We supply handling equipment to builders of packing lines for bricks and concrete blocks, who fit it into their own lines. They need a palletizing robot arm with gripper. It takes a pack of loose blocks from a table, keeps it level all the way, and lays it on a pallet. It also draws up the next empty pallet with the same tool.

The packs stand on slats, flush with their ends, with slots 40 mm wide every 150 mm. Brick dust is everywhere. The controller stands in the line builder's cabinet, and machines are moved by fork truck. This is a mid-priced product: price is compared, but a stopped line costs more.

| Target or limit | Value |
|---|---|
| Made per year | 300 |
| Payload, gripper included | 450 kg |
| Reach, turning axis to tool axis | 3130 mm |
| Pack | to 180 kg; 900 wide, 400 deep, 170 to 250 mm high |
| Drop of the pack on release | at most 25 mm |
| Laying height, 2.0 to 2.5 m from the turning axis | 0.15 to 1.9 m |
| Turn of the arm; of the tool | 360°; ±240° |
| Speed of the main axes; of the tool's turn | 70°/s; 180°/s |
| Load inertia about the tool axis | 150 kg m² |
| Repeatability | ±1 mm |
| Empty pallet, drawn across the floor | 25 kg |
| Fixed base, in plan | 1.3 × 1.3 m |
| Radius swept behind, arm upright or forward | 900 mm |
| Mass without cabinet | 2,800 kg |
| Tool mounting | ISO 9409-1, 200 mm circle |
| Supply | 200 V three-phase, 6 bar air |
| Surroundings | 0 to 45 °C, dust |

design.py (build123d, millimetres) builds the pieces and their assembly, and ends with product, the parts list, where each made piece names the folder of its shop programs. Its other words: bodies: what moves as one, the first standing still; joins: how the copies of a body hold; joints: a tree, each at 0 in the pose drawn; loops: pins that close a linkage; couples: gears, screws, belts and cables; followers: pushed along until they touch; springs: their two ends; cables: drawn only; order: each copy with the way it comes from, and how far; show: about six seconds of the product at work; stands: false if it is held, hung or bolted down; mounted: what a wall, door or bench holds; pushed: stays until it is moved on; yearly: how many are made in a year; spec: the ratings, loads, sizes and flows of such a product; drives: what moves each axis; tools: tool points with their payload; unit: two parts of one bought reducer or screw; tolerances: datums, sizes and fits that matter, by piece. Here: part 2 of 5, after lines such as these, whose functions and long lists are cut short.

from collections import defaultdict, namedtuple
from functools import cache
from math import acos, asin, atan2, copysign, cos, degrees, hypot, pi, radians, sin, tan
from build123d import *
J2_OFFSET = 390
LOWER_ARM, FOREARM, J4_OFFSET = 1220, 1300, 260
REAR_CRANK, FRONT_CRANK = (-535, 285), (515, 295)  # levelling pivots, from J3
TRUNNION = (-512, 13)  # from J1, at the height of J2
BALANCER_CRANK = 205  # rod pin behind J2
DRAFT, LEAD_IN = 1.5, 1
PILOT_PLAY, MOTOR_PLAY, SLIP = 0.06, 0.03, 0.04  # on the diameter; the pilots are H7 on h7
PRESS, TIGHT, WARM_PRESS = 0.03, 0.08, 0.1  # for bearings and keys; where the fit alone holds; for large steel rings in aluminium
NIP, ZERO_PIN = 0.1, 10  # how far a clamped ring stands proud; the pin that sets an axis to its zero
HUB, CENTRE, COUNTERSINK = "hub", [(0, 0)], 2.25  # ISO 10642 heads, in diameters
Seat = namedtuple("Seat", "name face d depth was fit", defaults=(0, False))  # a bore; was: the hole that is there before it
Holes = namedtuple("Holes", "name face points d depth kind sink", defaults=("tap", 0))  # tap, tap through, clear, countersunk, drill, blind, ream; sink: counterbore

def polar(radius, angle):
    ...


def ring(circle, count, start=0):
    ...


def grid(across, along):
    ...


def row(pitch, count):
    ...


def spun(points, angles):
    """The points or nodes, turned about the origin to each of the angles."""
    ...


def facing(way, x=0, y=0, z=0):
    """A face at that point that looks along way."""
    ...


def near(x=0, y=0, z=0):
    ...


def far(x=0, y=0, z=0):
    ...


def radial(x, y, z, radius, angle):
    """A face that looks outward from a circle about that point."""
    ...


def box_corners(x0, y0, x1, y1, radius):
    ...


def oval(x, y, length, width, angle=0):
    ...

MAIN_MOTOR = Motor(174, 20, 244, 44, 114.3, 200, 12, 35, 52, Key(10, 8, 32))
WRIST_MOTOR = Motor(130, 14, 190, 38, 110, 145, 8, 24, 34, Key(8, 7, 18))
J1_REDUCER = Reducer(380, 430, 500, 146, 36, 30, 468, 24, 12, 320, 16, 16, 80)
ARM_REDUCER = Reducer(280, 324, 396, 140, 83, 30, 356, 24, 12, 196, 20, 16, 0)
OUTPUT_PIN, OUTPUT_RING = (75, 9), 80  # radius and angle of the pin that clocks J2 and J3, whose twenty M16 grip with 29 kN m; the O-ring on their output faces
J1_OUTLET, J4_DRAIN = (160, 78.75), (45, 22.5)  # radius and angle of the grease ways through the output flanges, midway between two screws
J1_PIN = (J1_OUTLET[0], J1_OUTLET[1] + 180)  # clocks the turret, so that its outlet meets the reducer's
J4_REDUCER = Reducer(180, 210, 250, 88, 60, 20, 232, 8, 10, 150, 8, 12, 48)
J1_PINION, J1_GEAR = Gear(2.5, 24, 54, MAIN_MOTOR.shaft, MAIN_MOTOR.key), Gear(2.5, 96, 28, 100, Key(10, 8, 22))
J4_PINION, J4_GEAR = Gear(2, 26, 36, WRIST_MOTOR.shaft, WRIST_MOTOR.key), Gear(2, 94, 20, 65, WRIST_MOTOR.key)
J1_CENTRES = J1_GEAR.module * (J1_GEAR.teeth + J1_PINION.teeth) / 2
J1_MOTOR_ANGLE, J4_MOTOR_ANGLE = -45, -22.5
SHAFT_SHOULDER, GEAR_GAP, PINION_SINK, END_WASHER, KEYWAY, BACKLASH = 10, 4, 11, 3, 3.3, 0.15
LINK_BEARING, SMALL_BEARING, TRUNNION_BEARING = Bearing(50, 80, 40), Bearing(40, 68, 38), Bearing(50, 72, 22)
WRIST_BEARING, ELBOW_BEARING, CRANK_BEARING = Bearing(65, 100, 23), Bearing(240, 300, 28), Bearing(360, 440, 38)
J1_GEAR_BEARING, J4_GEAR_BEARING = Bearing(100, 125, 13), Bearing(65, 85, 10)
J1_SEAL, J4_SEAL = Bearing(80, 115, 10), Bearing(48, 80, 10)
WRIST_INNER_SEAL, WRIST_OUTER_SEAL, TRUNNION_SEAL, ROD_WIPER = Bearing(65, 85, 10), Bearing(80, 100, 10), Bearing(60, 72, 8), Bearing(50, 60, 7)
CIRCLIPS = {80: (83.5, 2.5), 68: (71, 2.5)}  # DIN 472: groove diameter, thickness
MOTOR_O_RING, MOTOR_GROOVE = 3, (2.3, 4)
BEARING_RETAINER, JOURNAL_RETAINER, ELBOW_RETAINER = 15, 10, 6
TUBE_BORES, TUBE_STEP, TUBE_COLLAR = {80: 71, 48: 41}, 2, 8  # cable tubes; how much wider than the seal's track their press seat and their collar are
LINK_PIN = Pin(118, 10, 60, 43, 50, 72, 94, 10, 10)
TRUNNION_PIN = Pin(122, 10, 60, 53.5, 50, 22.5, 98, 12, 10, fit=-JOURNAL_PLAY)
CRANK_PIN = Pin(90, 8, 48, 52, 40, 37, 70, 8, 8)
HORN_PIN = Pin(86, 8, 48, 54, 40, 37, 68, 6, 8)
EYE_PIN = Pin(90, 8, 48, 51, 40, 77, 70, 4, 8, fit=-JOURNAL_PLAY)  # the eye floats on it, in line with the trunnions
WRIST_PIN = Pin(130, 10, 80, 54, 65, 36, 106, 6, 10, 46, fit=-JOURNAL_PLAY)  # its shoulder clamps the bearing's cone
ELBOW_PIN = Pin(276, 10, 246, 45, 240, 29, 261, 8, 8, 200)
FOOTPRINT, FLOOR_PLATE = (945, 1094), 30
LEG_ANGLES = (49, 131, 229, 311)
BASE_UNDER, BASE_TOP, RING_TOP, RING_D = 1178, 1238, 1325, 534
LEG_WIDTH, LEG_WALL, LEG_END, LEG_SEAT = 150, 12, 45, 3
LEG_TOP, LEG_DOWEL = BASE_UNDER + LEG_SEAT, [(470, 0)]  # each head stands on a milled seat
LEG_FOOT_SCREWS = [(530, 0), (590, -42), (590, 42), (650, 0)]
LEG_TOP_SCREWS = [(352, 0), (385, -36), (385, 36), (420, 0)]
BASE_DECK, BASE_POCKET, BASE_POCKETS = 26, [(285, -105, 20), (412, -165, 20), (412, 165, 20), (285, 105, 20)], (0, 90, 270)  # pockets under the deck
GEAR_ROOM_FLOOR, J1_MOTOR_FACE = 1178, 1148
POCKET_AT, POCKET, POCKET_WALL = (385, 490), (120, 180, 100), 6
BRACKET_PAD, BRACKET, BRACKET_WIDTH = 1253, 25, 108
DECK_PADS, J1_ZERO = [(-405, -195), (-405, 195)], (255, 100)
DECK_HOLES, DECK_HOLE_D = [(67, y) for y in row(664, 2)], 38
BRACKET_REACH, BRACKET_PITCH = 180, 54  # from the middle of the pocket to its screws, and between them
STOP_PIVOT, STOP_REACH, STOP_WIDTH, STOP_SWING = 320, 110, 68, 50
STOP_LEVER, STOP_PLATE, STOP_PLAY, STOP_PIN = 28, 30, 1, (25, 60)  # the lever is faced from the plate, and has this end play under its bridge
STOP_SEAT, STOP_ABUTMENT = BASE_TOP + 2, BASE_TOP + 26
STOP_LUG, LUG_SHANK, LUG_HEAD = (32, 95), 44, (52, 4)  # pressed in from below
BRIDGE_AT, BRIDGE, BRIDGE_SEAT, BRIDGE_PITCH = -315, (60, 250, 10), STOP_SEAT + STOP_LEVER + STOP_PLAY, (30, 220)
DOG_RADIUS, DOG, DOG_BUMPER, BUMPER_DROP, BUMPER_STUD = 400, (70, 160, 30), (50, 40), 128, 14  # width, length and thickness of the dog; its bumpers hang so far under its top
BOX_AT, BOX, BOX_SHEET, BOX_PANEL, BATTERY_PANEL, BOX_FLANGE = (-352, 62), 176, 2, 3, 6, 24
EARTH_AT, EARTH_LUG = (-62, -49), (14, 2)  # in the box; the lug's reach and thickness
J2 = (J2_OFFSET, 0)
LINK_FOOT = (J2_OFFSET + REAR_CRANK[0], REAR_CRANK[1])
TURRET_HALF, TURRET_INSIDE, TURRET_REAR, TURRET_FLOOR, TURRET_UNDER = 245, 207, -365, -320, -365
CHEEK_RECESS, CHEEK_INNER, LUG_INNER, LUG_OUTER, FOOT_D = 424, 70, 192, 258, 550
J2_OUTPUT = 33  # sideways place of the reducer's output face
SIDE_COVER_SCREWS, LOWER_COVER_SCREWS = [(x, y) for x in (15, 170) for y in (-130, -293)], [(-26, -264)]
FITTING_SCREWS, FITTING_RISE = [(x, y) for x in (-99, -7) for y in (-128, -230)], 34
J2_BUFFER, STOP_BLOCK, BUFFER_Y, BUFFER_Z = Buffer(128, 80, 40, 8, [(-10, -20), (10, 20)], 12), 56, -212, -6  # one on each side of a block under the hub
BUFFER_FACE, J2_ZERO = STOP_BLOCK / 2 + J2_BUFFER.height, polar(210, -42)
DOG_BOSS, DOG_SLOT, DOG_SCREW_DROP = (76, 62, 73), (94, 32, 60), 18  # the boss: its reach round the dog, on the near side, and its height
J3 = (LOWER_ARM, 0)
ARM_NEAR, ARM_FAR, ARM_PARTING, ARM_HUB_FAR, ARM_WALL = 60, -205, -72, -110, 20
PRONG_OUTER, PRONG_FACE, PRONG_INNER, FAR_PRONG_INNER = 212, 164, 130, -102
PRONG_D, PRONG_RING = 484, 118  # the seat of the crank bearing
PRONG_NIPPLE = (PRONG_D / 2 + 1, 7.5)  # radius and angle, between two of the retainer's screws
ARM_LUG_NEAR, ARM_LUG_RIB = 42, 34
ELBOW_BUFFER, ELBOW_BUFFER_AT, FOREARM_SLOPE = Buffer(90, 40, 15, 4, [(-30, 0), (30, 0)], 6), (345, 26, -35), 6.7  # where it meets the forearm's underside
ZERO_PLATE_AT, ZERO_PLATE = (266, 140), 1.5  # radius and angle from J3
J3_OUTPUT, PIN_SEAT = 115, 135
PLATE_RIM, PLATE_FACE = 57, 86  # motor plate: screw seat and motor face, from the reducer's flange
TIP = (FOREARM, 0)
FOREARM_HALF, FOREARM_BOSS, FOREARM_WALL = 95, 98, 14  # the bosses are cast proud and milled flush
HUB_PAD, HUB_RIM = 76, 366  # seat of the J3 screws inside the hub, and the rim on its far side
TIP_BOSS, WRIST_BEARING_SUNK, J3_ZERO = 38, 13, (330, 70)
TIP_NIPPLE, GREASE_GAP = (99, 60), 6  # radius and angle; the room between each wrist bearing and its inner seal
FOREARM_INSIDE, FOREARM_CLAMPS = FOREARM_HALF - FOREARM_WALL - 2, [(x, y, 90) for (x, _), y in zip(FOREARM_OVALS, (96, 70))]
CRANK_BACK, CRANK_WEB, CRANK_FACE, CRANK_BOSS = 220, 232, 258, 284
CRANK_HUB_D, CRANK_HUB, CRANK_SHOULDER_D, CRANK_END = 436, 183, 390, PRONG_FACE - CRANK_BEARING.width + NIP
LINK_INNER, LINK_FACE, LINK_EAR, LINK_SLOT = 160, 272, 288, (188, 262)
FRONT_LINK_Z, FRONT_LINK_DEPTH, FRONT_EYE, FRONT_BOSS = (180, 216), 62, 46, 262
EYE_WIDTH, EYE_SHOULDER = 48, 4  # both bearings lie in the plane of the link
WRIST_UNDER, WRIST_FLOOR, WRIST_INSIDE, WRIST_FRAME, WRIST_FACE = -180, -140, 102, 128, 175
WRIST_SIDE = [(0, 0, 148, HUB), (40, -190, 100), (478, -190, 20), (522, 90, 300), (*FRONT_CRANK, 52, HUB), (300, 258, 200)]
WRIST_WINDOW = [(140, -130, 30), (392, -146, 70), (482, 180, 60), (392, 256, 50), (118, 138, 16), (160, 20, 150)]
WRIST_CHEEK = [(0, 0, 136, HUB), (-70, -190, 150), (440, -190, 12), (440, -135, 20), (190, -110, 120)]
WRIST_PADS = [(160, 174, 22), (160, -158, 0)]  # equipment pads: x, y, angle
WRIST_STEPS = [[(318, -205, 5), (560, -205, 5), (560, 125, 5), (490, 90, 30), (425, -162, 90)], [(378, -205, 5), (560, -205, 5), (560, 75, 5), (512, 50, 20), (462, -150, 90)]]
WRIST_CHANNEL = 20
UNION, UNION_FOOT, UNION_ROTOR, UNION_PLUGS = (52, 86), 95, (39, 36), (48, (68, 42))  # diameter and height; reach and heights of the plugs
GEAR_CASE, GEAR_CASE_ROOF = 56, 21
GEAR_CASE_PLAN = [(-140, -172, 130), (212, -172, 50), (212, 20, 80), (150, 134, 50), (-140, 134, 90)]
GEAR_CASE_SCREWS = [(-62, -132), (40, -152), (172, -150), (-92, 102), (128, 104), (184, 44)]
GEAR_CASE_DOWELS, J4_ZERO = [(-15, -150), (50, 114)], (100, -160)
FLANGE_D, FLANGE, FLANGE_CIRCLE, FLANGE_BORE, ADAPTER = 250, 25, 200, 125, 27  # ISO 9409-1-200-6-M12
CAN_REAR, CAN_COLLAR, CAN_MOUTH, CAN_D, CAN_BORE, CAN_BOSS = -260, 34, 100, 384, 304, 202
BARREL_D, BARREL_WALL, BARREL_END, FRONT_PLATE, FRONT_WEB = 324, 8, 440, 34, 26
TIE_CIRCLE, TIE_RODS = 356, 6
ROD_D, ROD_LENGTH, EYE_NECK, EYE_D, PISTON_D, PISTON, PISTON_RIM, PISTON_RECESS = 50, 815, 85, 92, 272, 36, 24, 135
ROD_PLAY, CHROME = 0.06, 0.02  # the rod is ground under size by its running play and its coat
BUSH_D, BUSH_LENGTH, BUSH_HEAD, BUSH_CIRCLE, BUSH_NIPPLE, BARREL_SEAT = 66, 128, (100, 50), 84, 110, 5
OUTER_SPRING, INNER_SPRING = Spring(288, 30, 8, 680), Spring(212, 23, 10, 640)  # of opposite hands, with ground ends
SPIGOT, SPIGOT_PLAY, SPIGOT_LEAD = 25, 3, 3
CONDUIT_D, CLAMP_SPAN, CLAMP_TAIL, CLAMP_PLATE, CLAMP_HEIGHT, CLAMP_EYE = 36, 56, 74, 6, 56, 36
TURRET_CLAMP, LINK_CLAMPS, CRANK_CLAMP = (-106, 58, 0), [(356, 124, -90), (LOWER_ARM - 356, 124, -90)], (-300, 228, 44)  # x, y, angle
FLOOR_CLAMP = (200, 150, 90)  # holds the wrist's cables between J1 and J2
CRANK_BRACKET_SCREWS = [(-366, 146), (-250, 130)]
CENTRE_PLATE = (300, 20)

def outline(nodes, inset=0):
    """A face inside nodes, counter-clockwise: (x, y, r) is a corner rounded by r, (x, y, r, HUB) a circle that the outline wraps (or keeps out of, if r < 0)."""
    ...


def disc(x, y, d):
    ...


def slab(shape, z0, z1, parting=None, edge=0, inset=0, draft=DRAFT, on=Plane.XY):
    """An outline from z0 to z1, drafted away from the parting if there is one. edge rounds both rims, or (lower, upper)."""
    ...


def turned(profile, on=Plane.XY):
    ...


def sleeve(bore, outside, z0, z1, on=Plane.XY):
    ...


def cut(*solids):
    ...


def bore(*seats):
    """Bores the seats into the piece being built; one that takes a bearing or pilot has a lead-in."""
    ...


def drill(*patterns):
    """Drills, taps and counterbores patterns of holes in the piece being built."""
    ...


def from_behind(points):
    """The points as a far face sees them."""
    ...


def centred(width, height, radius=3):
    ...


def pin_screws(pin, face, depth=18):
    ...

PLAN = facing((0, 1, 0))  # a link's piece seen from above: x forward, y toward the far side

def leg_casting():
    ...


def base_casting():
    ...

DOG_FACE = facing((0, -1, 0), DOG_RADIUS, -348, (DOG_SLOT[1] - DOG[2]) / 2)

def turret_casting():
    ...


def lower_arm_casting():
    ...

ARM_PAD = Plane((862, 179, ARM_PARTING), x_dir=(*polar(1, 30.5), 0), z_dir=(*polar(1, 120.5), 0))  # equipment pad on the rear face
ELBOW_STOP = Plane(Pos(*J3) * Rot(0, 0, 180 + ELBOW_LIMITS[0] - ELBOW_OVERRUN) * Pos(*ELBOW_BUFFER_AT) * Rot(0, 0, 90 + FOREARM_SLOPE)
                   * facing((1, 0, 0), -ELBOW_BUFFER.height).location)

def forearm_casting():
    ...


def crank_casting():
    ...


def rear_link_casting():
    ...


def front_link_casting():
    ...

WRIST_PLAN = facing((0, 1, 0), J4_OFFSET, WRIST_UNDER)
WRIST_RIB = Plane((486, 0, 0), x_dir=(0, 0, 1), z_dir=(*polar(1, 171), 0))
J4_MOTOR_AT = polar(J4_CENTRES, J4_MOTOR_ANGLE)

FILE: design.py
@cache
def wrist_casting():
    with BuildPart() as wrist:
        add(slab(WRIST_SIDE, WRIST_FRAME, WRIST_FACE - 3, WRIST_FRAME, (0, 8)))
        cut(slab(WRIST_WINDOW, WRIST_FRAME - 1, WRIST_FACE, WRIST_FACE, draft=6))
        for step, depth in zip(WRIST_STEPS, (8, 13)):
            cut(slab(step, WRIST_FACE - depth, WRIST_FACE, WRIST_FACE, draft=10))
        add(slab(disc(0, 0, 284), WRIST_INSIDE, WRIST_FACE, WRIST_FRAME, (5, 0)))
        add(slab(disc(*FRONT_CRANK, 92), WRIST_FRAME, WRIST_FACE, WRIST_FRAME))
        for pad in WRIST_PADS:
            add(slab(oval(*pad[:2], 130, 32, pad[2]), WRIST_FACE - 10, WRIST_FACE, WRIST_FACE - 10, draft=10))
        add(slab(WRIST_CHEEK, 3 - PIN_SEAT, -WRIST_INSIDE, -WRIST_INSIDE, (8, 0)))
        add(slab(disc(0, 0, 144), -PIN_SEAT, -WRIST_INSIDE, -WRIST_INSIDE))
        add(slab([(-52, -138, 5), (50, -186, 150), (468, -186, 5), (468, WRIST_FLOOR, 5), (56, WRIST_FLOOR, 120), (-42, -117, 5)], -WRIST_INSIDE - 14, WRIST_FRAME + 14))
        add(slab([(-50, WRIST_FLOOR - 10, 2), (WRIST_FRAME + 12, WRIST_FLOOR - 10, 2), (WRIST_FRAME + 12, 150, 2)], 0, 24, on=WRIST_RIB))
        cut(slab([(-280, -110, 5), (240, -110, 5), (240, 28, 5), (166, 28, 12), (150, 84, 12), (-280, 84, 5)], -7, 6, on=WRIST_PLAN))  # the gear case bears on two rails
        x, y = J4_MOTOR_AT
        cut(slab(box_corners(x - 70, y - 70, x + 70, y + 70, 12), -20, 40, on=WRIST_PLAN))
        cut(sleeve(0, 110, -20, 40, WRIST_PLAN))
        cut(slab(disc(0, 0, 226), PIN_SEAT + 3, WRIST_FACE + 1, WRIST_FACE + 1, (4, 0), draft=3))  # cable room behind the cover
        cut(slab(box_corners(80, -27, 190, 42, 8), WRIST_FACE - WRIST_CHANNEL, WRIST_FACE + 1, WRIST_FACE + 1, draft=3))
        split(bisect_by=WRIST_PLAN)
    return wrist.part


@cache
def can_casting():
    with BuildPart() as can:
        add(turned([(0, CAN_REAR), (CAN_D - 56, CAN_REAR), (CAN_D - 8, CAN_REAR + 42), (CAN_D + 4, CAN_COLLAR), (CAN_D + 14, CAN_COLLAR), (CAN_D + 17, CAN_MOUTH), (0, CAN_MOUTH)]))
        fillet(can.edges().filter_by(GeomType.CIRCLE).sort_by(Axis.Z)[:2], 16)
        boss = [(0, 0, 56, HUB), (66, CAN_MOUTH + 10, 4), (-66, CAN_MOUTH + 10, 4)]
        add(slab(boss, -CAN_BOSS, CAN_BOSS, on=Plane.XZ))
        split(bisect_by=far(z=CAN_MOUTH))
        cut(turned([(0, CAN_REAR), (96, CAN_REAR), (98, CAN_REAR + 20), (CAN_D - 76, CAN_REAR + 20), (CAN_D - 38, CAN_REAR + 52), (CAN_D - 34, -90), (CAN_BORE + 20, -55), (CAN_BORE + 20, 15), (CAN_BORE, 45), (CAN_BORE, CAN_MOUTH), (0, CAN_MOUTH)]))
    return can.part


@cache
def motor_plate_casting():
    rim = ARM_REDUCER.flange_d
    with BuildPart() as plate:
        add(turned([(318, 0), (rim - 2, 0), (rim, 22), (rim - 2, PLATE_RIM), (322, PLATE_RIM), (312, 76, 6), (66, 76), (70, 54), (250, 54), (296, 27), (316, 27)]))
        add(slab(box_corners(-96, -96, 96, 96, 20), 75, PLATE_FACE, 75, draft=8))
        cut(turned([(0, 75), (66, 75), (68, PLATE_FACE), (0, PLATE_FACE)]))
    return plate.part


SPIGOTS = [spring.outside - 2 * spring.wire - SPIGOT_PLAY for spring in (OUTER_SPRING, INNER_SPRING)]


def spring_seats(z, way):
    """The two spigots that centre the nested springs, from the outer seat at z inward."""
    return [corner for k, d in enumerate(SPIGOTS) for corner in ((d, z + way * k * SPIGOT), (d, z + way * (k + 1) * SPIGOT, SPIGOT_LEAD))]


@cache
def front_plate_casting():
    boss, recess, (outer, inner) = FRONT_PLATE - BUSH_LENGTH - 7, FRONT_WEB, SPIGOTS
    seats = [(290, 0), (288, -3), (outer + 7, -3), (outer + 5, -3 - SPIGOT), (inner + 7, -3 - SPIGOT), (inner + 5, -2 * SPIGOT)]
    with BuildPart() as plate:
        add(turned([(BUSH_D - 11, recess), (BUSH_D - 10, FRONT_PLATE), (110, FRONT_PLATE), (120, recess), (300, recess), (316, FRONT_PLATE), (395, FRONT_PLATE), (396, recess), (394, 0, 3),
                    *seats, (104, -2 * SPIGOT), (100, boss), (BUSH_D - 5, boss)]))
    return plate.part


# ================================================================ castings, machined
def along(x, y, angle, distances):
    return [(x + dx, y + dy) for dx, dy in (polar(distance, angle) for distance in distances)]


CLAMP_SCREWS = (-CLAMP_TAIL, -CLAMP_SPAN / 2, CLAMP_SPAN / 2)


def pivot_seats(face, bearing, sunk, thickness):
    """The seat of a pivot bearing that lies sunk below the face, and the way through behind its shoulder."""
    depth = sunk + bearing.width
    return [Seat("pivot bearing", face, bearing.outside - PRESS, depth, 0, True), Seat("way through", face.offset(-depth), bearing.outside - 8, thickness - depth)]


def circlip_groove(seat, bearing):
    d, thickness = CIRCLIPS[bearing.outside]
    floor = bearing.width - seat.depth
    return sleeve(0, d, floor, floor + thickness + 0.15, seat.face)


def motor_ring_bore(motor):
    return round(motor.pilot) + 8


def face_groove(inside, face):
    """For an O-ring under a flange."""
    depth, width = MOTOR_GROOVE
    return sleeve(inside, inside + 2 * width, -depth, 0, face)


def zero_hole(face, at, depth):
    return Holes("zero pin", face, [at], ZERO_PIN, depth, "ream")


def grease_way(face, depth, d=6):
    return [Holes("grease port", face, CENTRE, 10, 12), Holes("grease way", face, CENTRE, d, depth, "drill")]


def buffer_screws(buffer, face):
    return Holes("buffer screws", face, buffer.screws, buffer.screw, round(1.7 * buffer.screw + 4.5))


def tooling(face, points, depth):
    return Holes("tooling", face, points, 7, depth, "drill")  # holes that screw a casting to the machine's table


LEG_PIN = Holes("dowel", near(z=LEG_TOP), LEG_DOWEL, 16, 21, "ream")
LEG_HOLES = [Holes("base screws", LEG_PIN.face, LEG_TOP_SCREWS, 16, 32), Holes("foot screws", far(z=FLOOR_PLATE), LEG_FOOT_SCREWS, 16, 29), LEG_PIN]
LEG_TOOLING = tooling(facing((0, -1, 0), y=-LEG_WIDTH / 2), [(590, z) for z in (130, 320, 510, 700)], LEG_WIDTH)


@cache
def make_leg():
    with BuildPart() as leg:  # the legs are castings of their own, screwed to the base
        add(leg_casting())
        drill(*LEG_HOLES, LEG_TOOLING)
    return leg.part


J1_SEAT = near(z=RING_TOP - J1_REDUCER.flange)
J1_MOTOR = Plane((*polar(J1_CENTRES, J1_MOTOR_ANGLE), J1_MOTOR_FACE), x_dir=(*polar(1, J1_MOTOR_ANGLE - 90), 0), z_dir=(0, 0, -1))
BASE_SEATS = [Seat("reducer flange", near(z=RING_TOP), J1_REDUCER.flange_d + 2, J1_REDUCER.flange, 420),
              Seat("reducer pilot", J1_SEAT, J1_REDUCER.body_d + PILOT_PLAY, 84, 400, True),
              Seat("gear bearing", near(z=GEAR_ROOM_FLOOR), J1_GEAR_BEARING.outside - PRESS, J1_GEAR_BEARING.width, 74, True)]
BASE_UNDER_SEATS = [Seat("tube seal", far(z=J1_MOTOR_FACE), J1_SEAL.outside, 17, 74, True),
                    Seat("motor pilot", J1_MOTOR, MAIN_MOTOR.pilot + MOTOR_PLAY, 6, 0, True), Seat("way through", J1_MOTOR.offset(-6), 70, 24)]
LEG_SEATS = [Seat("leg", far(*polar(418, angle), BASE_UNDER), 272, LEG_SEAT) for angle in LEG_ANGLES]
J1_CASE_SCREWS = Holes("reducer screws", J1_SEAT, ring(J1_REDUCER.circle, J1_REDUCER.screws), 12, 24)
J1_MOTOR_SCREWS = Holes("motor screws", J1_MOTOR, ring(MAIN_MOTOR.circle, 4, 45), 12, 18)
BASE_LEG_SCREWS = Holes("leg screws", near(z=BASE_TOP), spun(LEG_TOP_SCREWS, LEG_ANGLES), 16, BASE_TOP - LEG_TOP, "clear", 20)
BRACKET_SCREWS = Holes("pocket screws", near(z=BRACKET_PAD), [(x + dx, y) for x, y in grid(2 * POCKET_AT[0], 2 * (POCKET_AT[1] - BRACKET_REACH)) for dx in row(BRACKET_PITCH, 2)], 16, 29)
STOP_PIN_SEAT = Seat("stop pin", near(-STOP_PIVOT, 0, STOP_SEAT), STOP_PIN[0], 22, 0, True)
DECK_SEATS = [Seat("stop lever", STOP_PIN_SEAT.face.offset(3), STOP_WIDTH + 4, 3), STOP_PIN_SEAT, *[Seat("stop bridge", near(BRIDGE_AT, y, BRIDGE_SEAT + 3), 68, 3) for y in row(BRIDGE_PITCH[1], 2)],
              *[Seat("deck hole", near(*at, BASE_TOP), DECK_HOLE_D, BASE_DECK) for at in DECK_HOLES]]
BRIDGE_SCREWS = Holes("stop bridge", near(BRIDGE_AT, 0, BRIDGE_SEAT), grid(*BRIDGE_PITCH), 10, 24)
BOX_SCREWS = Holes("box screws", far(*BOX_AT, BASE_UNDER), grid(110, BOX + BOX_FLANGE + 4), 6, 13)
EARTH_SCREW = Holes("earth screw", far(BOX_AT[0] + EARTH_AT[0], BOX_AT[1] + EARTH_AT[1], BASE_UNDER), [(0, 0)], 6, 13)
BASE_GREASE = Holes("grease ports", far(z=J1_MOTOR_FACE), ring(350, 2, 135), 10, GEAR_ROOM_FLOOR - J1_MOTOR_FACE, "tap through")
BASE_TOOLING = tooling(near(z=BASE_TOP), spun([(365, -90), (365, 90)], BASE_POCKETS), BASE_DECK)
BASE_HOLES = [J1_CASE_SCREWS, J1_MOTOR_SCREWS, BASE_LEG_SCREWS, BRACKET_SCREWS, BRIDGE_SCREWS, BOX_SCREWS, EARTH_SCREW, BASE_GREASE,
              LEG_PIN._replace(face=far(z=LEG_TOP), points=spun(LEG_DOWEL, LEG_ANGLES)), zero_hole(near(z=RING_TOP), J1_ZERO, 15),
              Holes("equipment pads", near(z=STOP_ABUTMENT), [(x + dx, y) for x, y in DECK_PADS for dx in row(32, 2)], 10, 16)]


@cache
def make_base():
    with BuildPart() as base:
        add(base_casting())
        bore(*BASE_SEATS, *DECK_SEATS, *BASE_UNDER_SEATS, *LEG_SEATS)
        cut(face_groove(motor_ring_bore(MAIN_MOTOR), J1_MOTOR))
        drill(*BASE_HOLES, BASE_TOOLING)
    return base.part


J2_SEAT = near(*J2, J2_OUTPUT + ARM_REDUCER.flange_at)
TURRET_SIDE, TURRET_FOOT = near(z=TURRET_HALF), facing((0, -1, 0), y=TURRET_UNDER)
EAR_FACES = [near(*TRUNNION, TURRET_HALF + 3), far(*TRUNNION, -TURRET_HALF - 3)]
EAR_SEATS = [Seat("trunnion", face, TRUNNION_PIN.shoulder_d, TURRET_HALF + 3 - TURRET_INSIDE, 0, True) for face in EAR_FACES]
CHEEK_SEATS = [Seat("reducer flange", J2_SEAT.offset(3), ARM_REDUCER.flange_d + 4, 3, ARM_REDUCER.body_d - 10),
               Seat("reducer pilot", J2_SEAT, ARM_REDUCER.body_d + PILOT_PLAY, J2_SEAT.origin.Z - CHEEK_INNER, ARM_REDUCER.body_d - 10, True)]
LINK_SUNK = LINK_PIN.shoulder - LINK_EAR + LUG_OUTER
LUG_SEATS = pivot_seats(near(*LINK_FOOT, LUG_OUTER), LINK_BEARING, LINK_SUNK, LUG_OUTER - LUG_INNER)
J1_PILOT, DOG_POCKET = Seat("J1 pilot", TURRET_FOOT, J1_REDUCER.output_d + PILOT_PLAY, 6, 274, True), centred(*DOG_SLOT[:2], 11)
J1_OUT_SCREWS = Holes("J1 screws", PLAN.offset(TURRET_FLOOR), ring(J1_REDUCER.out_circle, J1_REDUCER.out_screws), 16, 39, "clear")
J1_DOWEL = Holes("clocking pin", TURRET_FOOT.offset(-J1_PILOT.depth), from_behind([polar(*J1_PIN)]), 16, 22, "ream")
J1_VENT = grease_way(Plane(PLAN.location * Pos(*polar(*J1_OUTLET), TURRET_FLOOR)), J1_OUT_SCREWS.depth, 7)  # the top of the J1 grease room
DOG_SCREW = Holes("dog screw", far(DOG_RADIUS, DOG_FACE.origin.Y + DOG_SLOT[2] - DOG_SCREW_DROP, DOG_FACE.origin.Z - DOG_BOSS[0]), CENTRE, 12, DOG_BOSS[0] - DOG_SLOT[1] / 2, "clear")
J2_CASE_SCREWS = Holes("reducer screws", J2_SEAT, ring(ARM_REDUCER.circle, ARM_REDUCER.screws), 12, 27)
EAR_SCREWS = [pin_screws(TRUNNION_PIN, face) for face in EAR_FACES]
COVER_SCREWS, FITTING_PLATE_SCREWS = Holes("cover screws", TURRET_SIDE, SIDE_COVER_SCREWS + LOWER_COVER_SCREWS, 6, 13), Holes("fitting screws", TURRET_SIDE, FITTING_SCREWS, 6, 13)
J2_BUFFERS = [buffer_screws(J2_BUFFER, facing((side, 0, 0), J2_OFFSET + side * STOP_BLOCK / 2, BUFFER_Y, BUFFER_Z)) for side in (-1, 1)]
TURRET_TOOLING = [tooling(TURRET_SIDE, [(-564, 68), (-300, -280), (-156, 58), (-90, -178), (-20, -288), (168, -250)], 2 * TURRET_HALF),
                  tooling(PLAN.offset(TURRET_FLOOR), [(x, y) for x in (-305, 286) for y in (-50, -5, 40, 85, 130, 175)], 28)]
TURRET_HOLES = [J1_OUT_SCREWS, J1_DOWEL, *J1_VENT, DOG_SCREW, J2_CASE_SCREWS, *EAR_SCREWS, COVER_SCREWS, FITTING_PLATE_SCREWS, *J2_BUFFERS,
                zero_hole(PLAN.offset(TURRET_FLOOR), J1_ZERO, TURRET_FLOOR - TURRET_UNDER), zero_hole(far(*J2, CHEEK_INNER), from_behind(spun([J2_ZERO], [90]))[0], 15),
                Holes("clamp screws", TURRET_SIDE, along(*TURRET_CLAMP, CLAMP_SCREWS), 8, 17), Holes("clamp screws", PLAN.offset(TURRET_FLOOR), along(*FLOOR_CLAMP, CLAMP_SCREWS), 8, 17)]


@cache
def make_turret():
    with BuildPart() as turret:
        add(turret_casting())
        bore(*CHEEK_SEATS, *LUG_SEATS, *EAR_SEATS, J1_PILOT)
        cut(circlip_groove(LUG_SEATS[0], LINK_BEARING), slab(DOG_POCKET, -DOG_SLOT[2], 0, on=DOG_FACE))
        drill(*TURRET_HOLES, *TURRET_TOOLING)
    return turret.part


ELBOW_FACE, EYE_PIN_FACE = far(*J3, -PIN_SEAT), far(0, BALANCER_CRANK, -70)
PRONG_SEAT = Seat("crank bearing", near(*J3, PRONG_FACE - NIP), CRANK_BEARING.outside - WARM_PRESS, CRANK_BEARING.width - NIP, 396, True)
ARM_NEAR_SEATS = [Seat("room for the crank hub", near(*J3, PRONG_OUTER), PRONG_D + 6, PRONG_OUTER - PRONG_FACE + NIP, 396), PRONG_SEAT,
                  Seat("room for the J2 reducer", near(z=ARM_NEAR), ARM_REDUCER.body_d + 6, ARM_NEAR - J2_OUTPUT - 10, 264),
                  Seat("J2 pilot", near(z=J2_OUTPUT + 10), ARM_REDUCER.output_d + PILOT_PLAY, 10, 0, True)]
ARM_FAR_SEATS = [Seat("elbow pin flange", ELBOW_FACE.offset(3), ELBOW_PIN.flange_d + 4, 3, ELBOW_PIN.shoulder_d - 8),
                 Seat("elbow pin", ELBOW_FACE, ELBOW_PIN.shoulder_d, PIN_SEAT + FAR_PRONG_INNER, ELBOW_PIN.shoulder_d - 8, True),
                 Seat("screw face", far(z=-11), 226, 3),
                 Seat("eye pin shoulder", EYE_PIN_FACE, EYE_PIN.shoulder_d, 40, 0, True)]

EYE_PIN_TIP = Seat("eye pin tip", far(0, BALANCER_CRANK, 30), EYE_PIN.journal_d + EYE_PIN.fit + SLIP, 28, 0, True)
J2_OUT_SCREWS = Holes("J2 screws", far(z=-8), ring(ARM_REDUCER.out_circle, ARM_REDUCER.out_screws), 16, J2_OUTPUT + 8, "clear")
RETAINER_SCREWS = Holes("retainer screws", PRONG_SEAT.face, ring(462, 24), 8, 19)
ELBOW_SCREWS, EYE_PIN_SCREWS = pin_screws(ELBOW_PIN, ELBOW_FACE), pin_screws(EYE_PIN, EYE_PIN_FACE, 20)
ELBOW_COVER_SCREWS = Holes("elbow cover", far(*J3, ARM_FAR), ring(318, 6), 6, 12)
SHOULDER_COVER_SCREWS = Holes("shoulder cover", far(z=ARM_HUB_FAR), ring(266, 6), 6, 12)
J2_DOWEL = Holes("clocking pin", near(z=J2_OUTPUT), [polar(*OUTPUT_PIN)], 16, 22, "ream")
ELBOW_BUFFER_SCREWS = buffer_screws(ELBOW_BUFFER, ELBOW_STOP)
ZERO_PLATE_SCREWS = Holes("zero plate", Plane(Pos(*J3, PRONG_OUTER) * Rot(0, 0, ZERO_PLATE_AT[1]) * Pos(ZERO_PLATE_AT[0])), [(0, y) for y in row(40, 2)], 4, 10)
PRONG_HOLES = ring(380, 18, 10)
PRONG_GREASE = grease_way(radial(*J3, PRONG_FACE - CRANK_BEARING.width / 2, *PRONG_NIPPLE), PRONG_NIPPLE[0] - CRANK_BEARING.outside / 2 + 1)
J2_DRAIN = grease_way(J2_OUT_SCREWS.face, J2_OUT_SCREWS.depth, 8)  # opened to flush the reducer through
ARM_TOOLING = [tooling(near(*J3, FAR_PRONG_INNER), PRONG_HOLES[1::2], FAR_PRONG_INNER - ARM_FAR), tooling(near(z=ARM_LUG_NEAR), [(150, -200), (205, -135)], ARM_LUG_NEAR - ARM_PARTING),
               tooling(near(z=ARM_NEAR - 2), [(-72, 240)], 128)]
ARM_HOLES = [J2_OUT_SCREWS, RETAINER_SCREWS, ELBOW_SCREWS, EYE_PIN_SCREWS, ELBOW_COVER_SCREWS, SHOULDER_COVER_SCREWS, J2_DOWEL, ELBOW_BUFFER_SCREWS, ZERO_PLATE_SCREWS, *PRONG_GREASE, *J2_DRAIN,
             zero_hole(near(z=ARM_LUG_NEAR), J2_ZERO, ARM_LUG_NEAR - ARM_PARTING), Holes("prong holes", near(*J3, FAR_PRONG_INNER), PRONG_HOLES[::2], 7, 12, "blind"),
             Holes("equipment pad", ARM_PAD.offset(6), [(0, y) for y in row(85, 3)], 8, 14)]


@cache
def make_lower_arm():
    with BuildPart() as arm:
        add(lower_arm_casting())
        bore(*ARM_NEAR_SEATS, *ARM_FAR_SEATS, EYE_PIN_TIP)
        cut(face_groove(OUTPUT_RING, J2_DOWEL.face))
        drill(*ARM_HOLES, *ARM_TOOLING)
    return arm.part


TIP_DEPTH = WRIST_BEARING_SUNK + WRIST_BEARING.width
TIP_SEATS = [[Seat("wrist bearing", face, WRIST_BEARING.outside - TIGHT, TIP_DEPTH, 76, True), Seat("inner seal", face.offset(-TIP_DEPTH), WRIST_INNER_SEAL.outside, WRIST_INNER_SEAL.width + GREASE_GAP, 76, True)]
             for face in (near(*TIP, FOREARM_HALF), far(*TIP, -FOREARM_HALF))]
TIP_FACES = [Seat("tip boss", seat.face.offset(3), 144, 3, 76) for seat, _ in TIP_SEATS]
TIP_GREASE = [grease_way(radial(*TIP, inner.face.offset(-GREASE_GAP / 2).origin.Z, *TIP_NIPPLE), TIP_NIPPLE[0] - inner.d / 2 + 1, GREASE_GAP - 1) for _, inner in TIP_SEATS]
J3_PILOT = Seat("J3 pilot", near(z=J3_OUTPUT + 6), ARM_REDUCER.output_d + PILOT_PLAY, 6, 0, True)
ELBOW_SEAT = Seat("elbow bearing", far(z=ELBOW_RETAINER + NIP - FOREARM_HALF), ELBOW_BEARING.outside - WARM_PRESS, ELBOW_BEARING.width - NIP, 278, True)
HUB_SEATS = [Seat("hub rim", far(z=-FOREARM_BOSS), HUB_RIM + 4, 3, 278), Seat("retainer", far(z=-FOREARM_HALF), 350, ELBOW_RETAINER + NIP, 278),
             ELBOW_SEAT, Seat("screw face", far(z=HUB_PAD - 3), 226, 3)]
ELBOW_RETAINER_SCREWS, J3_DOWEL = Holes("retainer screws", ELBOW_SEAT.face, ring(323, 12), 8, 18), J2_DOWEL._replace(face=near(z=J3_OUTPUT))
FOREARM_CLAMP_SCREWS = Holes("clamp screws", far(z=-FOREARM_HALF), from_behind([at for clamp in FOREARM_CLAMPS for at in along(*clamp, CLAMP_SCREWS[1:])]), 8, FOREARM_HALF - FOREARM_INSIDE, "clear", 4)
FOREARM_TOOLING = tooling(near(z=FOREARM_HALF), [(200, 20), (205, 90), (190, 160), (1215, 45), (1208, 0), (1215, -45)], 2 * FOREARM_HALF)
J3_OUT_SCREWS = Holes("J3 screws", far(z=HUB_PAD), ring(ARM_REDUCER.out_circle, ARM_REDUCER.out_screws), 16, J3_OUTPUT - HUB_PAD, "clear")
J3_DRAIN = grease_way(J3_OUT_SCREWS.face, J3_OUT_SCREWS.depth, 8)
FOREARM_HOLES = [J3_OUT_SCREWS, J3_DOWEL, *J3_DRAIN, *TIP_GREASE[0], *TIP_GREASE[1], ELBOW_RETAINER_SCREWS, FOREARM_CLAMP_SCREWS, zero_hole(near(z=FOREARM_HALF), J3_ZERO, 10)]


@cache
def make_forearm():
    with BuildPart() as forearm:
        add(forearm_casting())
        bore(J3_PILOT, *HUB_SEATS, *TIP_FACES, *TIP_SEATS[0], *TIP_SEATS[1])
        cut(face_groove(OUTPUT_RING, J3_DOWEL.face))
        drill(*FOREARM_HOLES, FOREARM_TOOLING)
    return forearm.part


J3_SEAT, CRANK_JOURNAL = near(z=J3_OUTPUT + ARM_REDUCER.flange_at), CRANK_BEARING.bore + PRESS
CRANK_HUB_SEATS = [Seat("reducer flange", J3_SEAT.offset(3), ARM_REDUCER.flange_d + 4, 3, ARM_REDUCER.body_d - 10),
                   Seat("reducer pilot", J3_SEAT, ARM_REDUCER.body_d + PILOT_PLAY, J3_SEAT.origin.Z - CRANK_END, ARM_REDUCER.body_d - 10, True)]
J3_CASE_SCREWS = J2_CASE_SCREWS._replace(face=J3_SEAT)
CRANK_LUG_SEATS = pivot_seats(near(*REAR_CRANK, LUG_OUTER), LINK_BEARING, LINK_SUNK, LUG_OUTER - LUG_INNER)
CRANK_PIN_FACE = near(*FRONT_CRANK, CRANK_FACE + 4)
CRANK_PIN_SEATS = [Seat("pin flange", CRANK_PIN_FACE.offset(3), CRANK_PIN.flange_d + 4, 3), Seat("pin", CRANK_PIN_FACE, CRANK_PIN.shoulder_d, CRANK_FACE + 4 - CRANK_BACK, 36, True)]
JOURNAL_SCREWS, CRANK_PIN_SCREWS = Holes("retainer screws", far(z=CRANK_END), ring(342, 24, 7.5), 8, 23), pin_screws(CRANK_PIN, CRANK_PIN_FACE, 20)
CABLE_BRACKET_SCREWS = Holes("bracket screws", near(z=CRANK_FACE), CRANK_BRACKET_SCREWS + along(*CRANK_CLAMP, CLAMP_SCREWS[1:]), 8, 17)
CRANK_TOOLING = tooling(near(z=CRANK_WEB), [(465, 212), (360, 262), (250, -30), (-440, 190), (-262, 100)], CRANK_WEB - CRANK_BACK)
CRANK_HOLES = [J3_CASE_SCREWS, JOURNAL_SCREWS, CRANK_PIN_SCREWS, CABLE_BRACKET_SCREWS, zero_hole(near(z=CRANK_WEB), J3_ZERO, CRANK_WEB - CRANK_BACK)]


@cache
def make_crank_plate():
    with BuildPart() as crank:
        add(crank_casting())
        bore(*CRANK_HUB_SEATS, *CRANK_LUG_SEATS, *CRANK_PIN_SEATS)
        cut(circlip_groove(CRANK_LUG_SEATS[0], LINK_BEARING))
        cut(turned([(CRANK_JOURNAL - 2 * LEAD_IN, CRANK_END), (CRANK_HUB_D, CRANK_END), (CRANK_HUB_D, PRONG_FACE), (CRANK_JOURNAL, PRONG_FACE), (CRANK_JOURNAL, CRANK_END + LEAD_IN)]))
        drill(*CRANK_HOLES, CRANK_TOOLING)
    return crank.part


LINK_EYES = [near(x, 0, LINK_EAR) for x in (0, LOWER_ARM)]
LINK_SEATS = [Seat("pin", face, LINK_PIN.shoulder_d, LINK_EAR - LINK_INNER, 0, True) for face in LINK_EYES]
LINK_PIN_SCREWS = [pin_screws(LINK_PIN, face, LINK_EAR - LINK_SLOT[1])._replace(kind="tap through") for face in LINK_EYES]
LINK_CLAMP_SCREWS = Holes("clamp screws", near(z=LINK_FACE), [point for clamp in LINK_CLAMPS for point in along(*clamp, CLAMP_SCREWS)], 8, 17)
LINK_TOOLING = tooling(near(z=LINK_FACE), [point for clamp in LINK_CLAMPS for point in along(*clamp, (-52, -10, 10))], LINK_FACE - LINK_INNER)


@cache
def make_rear_link():
    with BuildPart() as link:
        add(rear_link_casting())
        bore(*LINK_SEATS)
        drill(*LINK_PIN_SCREWS, LINK_CLAMP_SCREWS, LINK_TOOLING)
    return link.part


FRONT_LINK_SEATS = [Seat("pivot bearing", near(*at, z), SMALL_BEARING.outside - PRESS, width - EYE_SHOULDER, 0, True)
                    for at, z, width in (((0, 0), FRONT_LINK_Z[1], EYE_WIDTH), (TIP, FRONT_BOSS, FRONT_BOSS - FRONT_LINK_Z[0]))]
FRONT_LINK_TOOLING = tooling(near(z=sum(FRONT_LINK_Z) / 2 + 5), [(x, 0) for end in (75, 160, 480) for x in (end, FOREARM - end)], 10)


@cache
def make_front_link():
    with BuildPart() as link:
        add(front_link_casting())
        for seat in FRONT_LINK_SEATS:
            bore(seat)
            cut(circlip_groove(seat, SMALL_BEARING))
        drill(FRONT_LINK_TOOLING)
    return link.part


WRIST_PIN_FACES = [near(z=PIN_SEAT), far(z=-PIN_SEAT)]
WRIST_PIN_SEATS = [Seat("pin", face, WRIST_PIN.shoulder_d, PIN_SEAT - WRIST_INSIDE, 0, True) for face in WRIST_PIN_FACES]
WRIST_FLANGE_SEAT = Seat("pin flange", WRIST_PIN_FACES[0].offset(3), WRIST_PIN.flange_d + 4, 3)
HORN_FACE = far(*FRONT_CRANK, WRIST_FRAME + 2)
HORN_SEATS = [Seat("horn pin flange", HORN_FACE.offset(2), HORN_PIN.flange_d + 2, 2), Seat("horn pin", near(*FRONT_CRANK, WRIST_FACE), HORN_PIN.shoulder_d, WRIST_FACE - WRIST_FRAME, 0, True)]
HORN_SCREWS = pin_screws(HORN_PIN, HORN_FACE, 20)
WRIST_PIN_SCREWS = [pin_screws(WRIST_PIN, face) for face in WRIST_PIN_FACES]
WRIST_COVER_SCREWS = Holes("cover screws", near(z=WRIST_FACE), ring(252, 3, 30), 6, 13)
WRIST_SOLE = facing((0, -1, 0), J4_OFFSET, WRIST_UNDER)
WRIST_TOOLING = tooling(near(z=WRIST_FACE), [(0, 126), (-118, 22), (96, 82), (330, 252), (500, 150)], WRIST_FACE + PIN_SEAT)
UNION_SCREWS = Holes("rotary union", facing((0, 1, 0), J4_OFFSET, WRIST_FLOOR), [(0, y - UNION_FOOT) for y in row(46, 2)], 6, 13)
WRIST_HOLES = [*WRIST_PIN_SCREWS, WRIST_COVER_SCREWS, UNION_SCREWS, Holes("gear case screws", WRIST_SOLE, from_behind(GEAR_CASE_SCREWS), 12, 28),
               Holes("gear case dowels", WRIST_SOLE, from_behind(GEAR_CASE_DOWELS), 10, 14, "ream"), Holes("cable tie", near(z=WRIST_FACE - 3), [(378, -150)], 8, 12),
               Holes("equipment pads", near(z=WRIST_FACE), [point for pad in WRIST_PADS for point in along(*pad, (-42, 14))], 8, 12)]


@cache
def make_wrist_housing():
    with BuildPart() as wrist:
        add(wrist_casting())
        bore(WRIST_FLANGE_SEAT, *WRIST_PIN_SEATS, *HORN_SEATS)
        drill(*WRIST_HOLES, HORN_SCREWS, WRIST_TOOLING)
    return wrist.part


J4_SEAT, J4_MOTOR = far(z=-GEAR_CASE), near(*J4_MOTOR_AT)
GEAR_ROOM_SEATS = [Seat("reducer pilot", J4_SEAT, J4_REDUCER.body_d + PILOT_PLAY, 10, 0, True), Seat("gear room", J4_SEAT.offset(-10), 198, GEAR_CASE - GEAR_CASE_ROOF - 10),
                   Seat("gear bearing", far(z=-GEAR_CASE_ROOF), J4_GEAR_BEARING.outside - PRESS, J4_GEAR_BEARING.width, 0, True)]
GEAR_ROOF_SEATS = [Seat("tube seal", near(), J4_SEAL.outside, GEAR_CASE_ROOF - J4_GEAR_BEARING.width, 0, True),
                   Seat("motor pilot", J4_MOTOR, WRIST_MOTOR.pilot + MOTOR_PLAY, 6, 0, True), Seat("way through", J4_MOTOR.offset(-6), 62, GEAR_CASE - 14)]
J4_CASE_SCREWS = Holes("reducer screws", J4_SEAT, ring(J4_REDUCER.circle, J4_REDUCER.screws), 10, 19)
J4_MOTOR_SCREWS = Holes("motor screws", J4_MOTOR, ring(WRIST_MOTOR.circle, 4, 45), 8, 13)
GEAR_CASE_FIXING = Holes("fixing screws", J4_SEAT, from_behind(GEAR_CASE_SCREWS), 12, GEAR_CASE, "clear", 21)
GEAR_CASE_PINS, J4_ZERO_HOLE = Holes("dowels", near(), GEAR_CASE_DOWELS, 10, 16, "ream"), zero_hole(J4_SEAT, from_behind([J4_ZERO])[0], 15)
REAMER_WAYS = Holes("reamer ways", J4_SEAT, from_behind(GEAR_CASE_DOWELS), 11, GEAR_CASE - 14, "blind")
J4_INLET, J4_VENT = grease_way(facing((0, 1, 0), 35, 134, -33), 45), grease_way(facing((-1, 0, 0), -140, 30, -33), 49)


@cache
def make_gear_case():
    with BuildPart() as case:  # a piece of its own under the wrist housing
        extrude(outline(GEAR_CASE_PLAN), -GEAR_CASE)
        bore(*GEAR_ROOM_SEATS, *GEAR_ROOF_SEATS)
        cut(face_groove(motor_ring_bore(WRIST_MOTOR), J4_MOTOR))
        drill(J4_CASE_SCREWS, J4_MOTOR_SCREWS, GEAR_CASE_FIXING, GEAR_CASE_PINS, REAMER_WAYS, J4_ZERO_HOLE, *J4_INLET, *J4_VENT)
    return case.part


PLATE_PILOT = Seat("reducer pilot", far(), ARM_REDUCER.body_d + SLIP, 30, 284, True)
PLATE_MOTOR_PILOT = Seat("motor pilot", near(z=PLATE_FACE), MAIN_MOTOR.pilot + MOTOR_PLAY, 32, 64, True)  # right through, so that both pilots are bored in one set-up
PLATE_SCREWS = Holes("reducer screws", near(z=PLATE_RIM), ring(ARM_REDUCER.circle, ARM_REDUCER.screws), 12, PLATE_RIM, "clear")
PLATE_MOTOR_SCREWS = Holes("motor screws", near(z=PLATE_FACE), ring(MAIN_MOTOR.circle, 4, 45), 12, 18)
PLATE_GREASE = Holes("grease ports", near(z=76), ring(232, 4), 10, 22, "tap through")
PLATE_TOOLING = tooling(PLATE_GREASE.face, PLATE_GREASE.points, PLATE_GREASE.depth)


@cache
def make_motor_plate():
    with BuildPart() as plate:
        add(motor_plate_casting())
        cut(face_groove(motor_ring_bore(MAIN_MOTOR), PLATE_MOTOR_PILOT.face))
        bore(PLATE_PILOT, PLATE_MOTOR_PILOT)
        drill(PLATE_SCREWS, PLATE_MOTOR_SCREWS, PLATE_GREASE)
    return plate.part


CAN_SIDES = [facing((0, side, 0), y=side * CAN_BOSS) for side in (-1, 1)]
TRUNNION_DEPTH = TRUNNION_SEAL.width + TRUNNION_BEARING.width
CAN_BEARING_SEATS = [[Seat("trunnion bearing", face, TRUNNION_BEARING.outside - PRESS, TRUNNION_DEPTH, 0, True), Seat("relief", face.offset(-TRUNNION_DEPTH), 64, 2)] for face in CAN_SIDES]
CAN_BARREL_SEAT = Seat("barrel", near(z=CAN_MOUTH), BARREL_D + 1, BARREL_SEAT, CAN_BORE - 2)
TIE_HOLES = Holes("tie rods", near(z=CAN_MOUTH), ring(TIE_CIRCLE, TIE_RODS, 30), 16, 32)
CAN_COVER_SCREWS = Holes("cover screws", far(z=CAN_REAR), ring(124, 4, 45), 6, 20, "tap through")
CAN_VENTS = Holes("vents", far(z=CAN_REAR), ring(124, 4), 7, 20, "drill")  # under the cover


@cache
def make_balancer_can():
    with BuildPart() as can:
        add(can_casting())
        bore(CAN_BARREL_SEAT, *CAN_BEARING_SEATS[0], *CAN_BEARING_SEATS[1])
        drill(TIE_HOLES, CAN_COVER_SCREWS, CAN_VENTS)
    return can.part


FRONT_PLATE_BUSH = Seat("bush", near(z=FRONT_PLATE), BUSH_D, BUSH_LENGTH + 1, BUSH_D - 12, True)
FRONT_PLATE_TIES = Holes("tie rods", near(z=FRONT_PLATE), TIE_HOLES.points, 16, FRONT_PLATE, "clear")
FRONT_PLATE_TOOLING = tooling(near(z=FRONT_WEB), ring(138, 6), FRONT_WEB + 2 * SPIGOT)
BUSH_SCREWS = Holes("bush screws", FRONT_PLATE_BUSH.face, ring(BUSH_CIRCLE, 4, BUSH_NIPPLE - 45), 6, 14)
BARREL_GROOVE = 22


@cache
def make_balancer_front_plate():
    with BuildPart() as plate:
        add(front_plate_casting())
        cut(turned([*spring_seats(0, -1), (SPIGOTS[1] - 4 * SPIGOT_LEAD, -2 * SPIGOT), (CAN_BARREL_SEAT.d, -3 * SPIGOT), (CAN_BARREL_SEAT.d, 0)]))
        cut(sleeve(CAN_BARREL_SEAT.d - 2 * BARREL_GROOVE, CAN_BARREL_SEAT.d, 0, BARREL_SEAT))
        bore(FRONT_PLATE_BUSH)
        drill(FRONT_PLATE_TIES, BUSH_SCREWS, FRONT_PLATE_TOOLING)
    return plate.part


# ================================================================ turned and milled pieces
def lathe_piece(profile, *patterns):
    with BuildPart() as piece:
        add(turned(profile))
        drill(*patterns)
    return piece.part


def pin_profile(pin):
    """A flanged pin, its flange on z = 0 and its journal toward -z."""
    shoulder, journal, end = pin.shoulder_d - (PILOT_PLAY if pin.shoulder_d > 100 else SLIP), pin.journal_d + pin.fit, -pin.shoulder - pin.journal
    mouth = [2] * bool(pin.bore)  # the cables pass these edges
    return [(pin.bore, end, *mouth), (journal, end, 1), (journal, -pin.shoulder), (shoulder, -pin.shoulder, 1), (shoulder, 0), (pin.flange_d, 0, 0.5), (pin.flange_d, pin.flange, 1), (pin.bore, pin.flange, *mouth)]


def pin_holes(pin, end_thread=0):
    flange = Holes("flange screws", near(z=pin.flange), ring(pin.circle, pin.screws, 180 / pin.screws), pin.screw, pin.flange, "clear")
    return [flange, *[Holes("end screw", far(z=-pin.shoulder - pin.journal), [(0, 0)], end_thread, 2 * end_thread + 4)] * bool(end_thread)]


def puller_thread(pin):
    return Holes("puller", near(z=pin.flange), CENTRE, 10, 16)


def make_link_pin():
    return lathe_piece(pin_profile(LINK_PIN), *pin_holes(LINK_PIN, 16), puller_thread(LINK_PIN))


def make_crank_pin():
    return lathe_piece(pin_profile(CRANK_PIN), *pin_holes(CRANK_PIN, 12), puller_thread(CRANK_PIN))


TRUNNION_GREASE = grease_way(near(z=TRUNNION_PIN.flange), TRUNNION_PIN.flange + TRUNNION_PIN.shoulder + TRUNNION_PIN.journal, 8)


def make_trunnion_pin():
    return lathe_piece(pin_profile(TRUNNION_PIN), *pin_holes(TRUNNION_PIN), *TRUNNION_GREASE)


def make_eye_pin():
    return lathe_piece(pin_profile(EYE_PIN), *pin_holes(EYE_PIN), puller_thread(EYE_PIN))


def make_wrist_pin():
    return lathe_piece(pin_profile(WRIST_PIN), *pin_holes(WRIST_PIN))


def make_elbow_pin():
    return lathe_piece(pin_profile(ELBOW_PIN), *pin_holes(ELBOW_PIN))


HORN_CAP = [(0, -12), (SMALL_BEARING.outside + PRESS, -12, 1), (SMALL_BEARING.outside + PRESS, 0), (88, 0, 0.5), (88, 14, 2), (0, 14)]
SLEEVE_LENGTH = LINK_EAR - LINK_PIN.shoulder - LINK_BEARING.width - LINK_INNER
LINK_SLEEVE = [(17.5, 0), (LINK_PIN.shoulder_d - SLIP, 0, 1), (LINK_PIN.shoulder_d - SLIP, SLEEVE_LENGTH, 1), (LINK_PIN.journal_d + PRESS + SLIP, SLEEVE_LENGTH, 0.5), (LINK_PIN.journal_d + PRESS + SLIP, 11), (17.5, 11)]
LUG = [(0, -STOP_LEVER), (LUG_HEAD[0], -STOP_LEVER, 0.5), (LUG_HEAD[0], LUG_HEAD[1] - STOP_LEVER), (LUG_SHANK + SLIP, LUG_HEAD[1] - STOP_LEVER), (LUG_SHANK + SLIP, 0), (STOP_LUG[0], 4), (*STOP_LUG, 1), (0, STOP_LUG[1])]
PISTON_SEAT = PISTON_RIM - PISTON
PISTON_PROFILE = [(22, -PISTON), (PISTON_D, -PISTON, 2), (PISTON_D, PISTON_SEAT, 1), *spring_seats(PISTON_SEAT, 1), (PISTON_RECESS, PISTON_SEAT + 2 * SPIGOT, 1), (PISTON_RECESS, 0), (ROD_D, 0, 1), (ROD_D, -8), (22, -8)]
ROD_GROUND, WIPER_SEAT = ROD_D - ROD_PLAY - 2 * CHROME, BUSH_HEAD[1] - ROD_WIPER.width
BUSH = [(ROD_D, -BUSH_LENGTH, 1), (BUSH_D - SLIP, -BUSH_LENGTH, 1), (BUSH_D - SLIP, 0), (BUSH_HEAD[0], 0, 0.5), (*BUSH_HEAD, 1),  # slipped in and screwed, so that its bore keeps its size
        (ROD_WIPER.outside, BUSH_HEAD[1], 0.5), (ROD_WIPER.outside, WIPER_SEAT), (ROD_D, WIPER_SEAT, 1)]
BUSH_GREASE = grease_way(radial(0, 0, 20, BUSH_HEAD[0] / 2 + 0.2, BUSH_NIPPLE), 27)
BUSH_FIXING = Holes("screws", near(z=BUSH_HEAD[1]), BUSH_SCREWS.points, BUSH_SCREWS.d, BUSH_HEAD[1], "clear")
FLANGE_HOLE = J4_REDUCER.bore + TUBE_COLLAR + 4
TOOL_FLANGE = [(FLANGE_HOLE, 0), (J4_REDUCER.output_d + PILOT_PLAY, 0), (J4_REDUCER.output_d + PILOT_PLAY, -5, 1), (FLANGE_D, -5, 1), (FLANGE_D, FLANGE, 1),
               (FLANGE_BORE, FLANGE, 0.5), (FLANGE_BORE, FLANGE - 8), (FLANGE_HOLE, FLANGE - 8)]
J4_OUT_SCREWS = Holes("reducer screws", near(z=FLANGE), ring(J4_REDUCER.out_circle, J4_REDUCER.out_screws), 12, FLANGE, "clear", 13)
TOOL_SCREWS = Holes("tool screws", near(z=FLANGE), ring(FLANGE_CIRCLE, 6), 12, FLANGE + 5, "tap through")
TOOL_FLANGE_TOOLING = tooling(near(z=FLANGE), ring(228, 6, 30), FLANGE + 5)
TOOL_DOWEL = Holes("dowel", near(z=FLANGE), [(0, FLANGE_CIRCLE / 2)], 12, 15, "ream")
DRAIN_AT = polar(*J4_DRAIN)
FLANGE_DRAIN = [*grease_way(facing((*polar(1, J4_DRAIN[1]), 0), *polar(FLANGE_D / 2, J4_DRAIN[1]), 8), FLANGE_D / 2 - J4_DRAIN[0], 7), Holes("drain", far(*DRAIN_AT), CENTRE, 7, 13, "blind")]
ADAPTER_SEAT = Seat("adapter", near(z=CENTRE_PLATE[1]), 100, 8, 78, True)
ADAPTER_PROFILE = [(80, -6, 1), (FLANGE_BORE - SLIP, -6, 1), (FLANGE_BORE - SLIP, 0), (240, 0, 1), (240, ADAPTER, 1),
                   (ADAPTER_SEAT.d - SLIP, ADAPTER), (ADAPTER_SEAT.d - SLIP, ADAPTER + 6, 1), (80, ADAPTER + 6, 1)]
ADAPTER_HOLES = [Holes("screws", near(z=ADAPTER), TOOL_SCREWS.points, 12, ADAPTER, "clear"), Holes("dowel", near(z=ADAPTER), TOOL_DOWEL.points, 12, ADAPTER, "ream")]


def make_horn_pin():
    return lathe_piece(pin_profile(HORN_PIN), *pin_holes(HORN_PIN, 12), puller_thread(HORN_PIN))


def make_horn_cap():
    return lathe_piece(HORN_CAP)


def make_link_sleeve():
    return lathe_piece(LINK_SLEEVE)


def make_stop_lug():
    return lathe_piece(LUG)


def make_balancer_piston():
    return lathe_piece(PISTON_PROFILE)


def make_balancer_bush():
    return lathe_piece(BUSH, BUSH_FIXING, *BUSH_GREASE)


def make_tool_flange():
    return lathe_piece(TOOL_FLANGE, J4_OUT_SCREWS, TOOL_SCREWS, TOOL_DOWEL, TOOL_FLANGE_TOOLING, *FLANGE_DRAIN)


def make_gripper_adapter():
    return lathe_piece(ADAPTER_PROFILE, *ADAPTER_HOLES)


def gear_outline(gear):
    """Involute teeth of 20 degrees, one of them on the X axis."""
    pitch = gear.module * gear.teeth / 2
    base, root, tip = pitch * cos(radians(20)), pitch - 1.25 * gear.module, pitch + gear.module

    def half(radius):
        roll = acos(base / max(radius, base))
        return degrees((pi * gear.module / 2 - BACKLASH) / (2 * pitch) + tan(radians(20)) - radians(20) - tan(roll) + roll)

    low, edges = max(root, base), []
    for middle in (360 * k / gear.teeth for k in range(gear.teeth)):
        for side in (-1, 1):
            edges.append(Edge.make_three_point_arc(*[polar(radius, middle + side * half(radius)) for radius in (low, pitch, tip)]))
            if low > root:
                edges.append(Edge.make_line(polar(root, middle + side * half(low)), polar(low, middle + side * half(low))))
        edges.append(Edge.make_three_point_arc(*[polar(tip, middle + side * half(tip)) for side in (-1, 0, 1)]))
        edges.append(Edge.make_line(polar(root, middle + half(low)), polar(root, middle + 360 / gear.teeth - half(low))))
    return Face(Wire(edges))


def keyway_top(gear):
    return gear.bore / 2 + KEYWAY


def gear_blank(gear, sink=0):
    """The turned profile; a pinion has a recess for its retainer."""
    tip, floor = gear.module * (gear.teeth + 2), gear.width - sink
    recess = [(gear.bore + 9, gear.width), (gear.bore + 9, floor)] * bool(sink)
    return [(tip, 0), (tip, gear.width), *recess, (gear.bore, floor, 0.5), (gear.bore, 0, 0.5)]


def spur_gear(gear, sink=0):
    with BuildPart() as wheel:
        extrude(gear_outline(gear), gear.width, dir=(0, 0, 1))
        add(turned([(d + 2 * (k < 2), *rest) for k, (d, *rest) in enumerate(gear_blank(gear, sink))]), mode=Mode.INTERSECT)
        Box(keyway_top(gear), gear.key.width, gear.width, align=(Align.MIN, Align.CENTER, Align.MIN), mode=Mode.SUBTRACT)
    return wheel.part


def make_j1_pinion():
    return spur_gear(J1_PINION, PINION_SINK)


def make_j4_pinion():
    return spur_gear(J4_PINION, PINION_SINK)


def make_j1_centre_gear():
    return spur_gear(J1_GEAR)


def make_j4_centre_gear():
    return spur_gear(J4_GEAR)


J1_TUBE, J4_TUBE = (-220, 39), (-156, 22)  # ends, from the reducer's output face


def tube_steps(reducer, start):
    """Lead-in, the seal's track, which passes freely through the carrier, and the seat that grips in the carrier's front flange."""
    track, seat, end = reducer.bore, reducer.bore + TUBE_STEP + PILOT_PLAY, level(reducer, "front bearing")[0]
    return [(track - 3, start), (track, start + 4), (track, end - 2), (seat, end + 2), (seat, 0)]


def tube_profile(reducer, z0, z1, nose=0, stock=0):
    """Its collar stops the press."""
    inside, collar, steps = TUBE_BORES[reducer.bore], reducer.bore + TUBE_COLLAR, tube_steps(reducer, z0 + nose)
    return [(inside, z0, 1), *[(steps[0][0], z0)] * bool(nose), steps[0], *[(d + stock, z) for d, z in steps[1:]], (collar, 0), (collar, z1, 1), (inside, z1, 2)]


def make_j1_cable_tube():
    return lathe_piece(tube_profile(J1_REDUCER, *J1_TUBE))
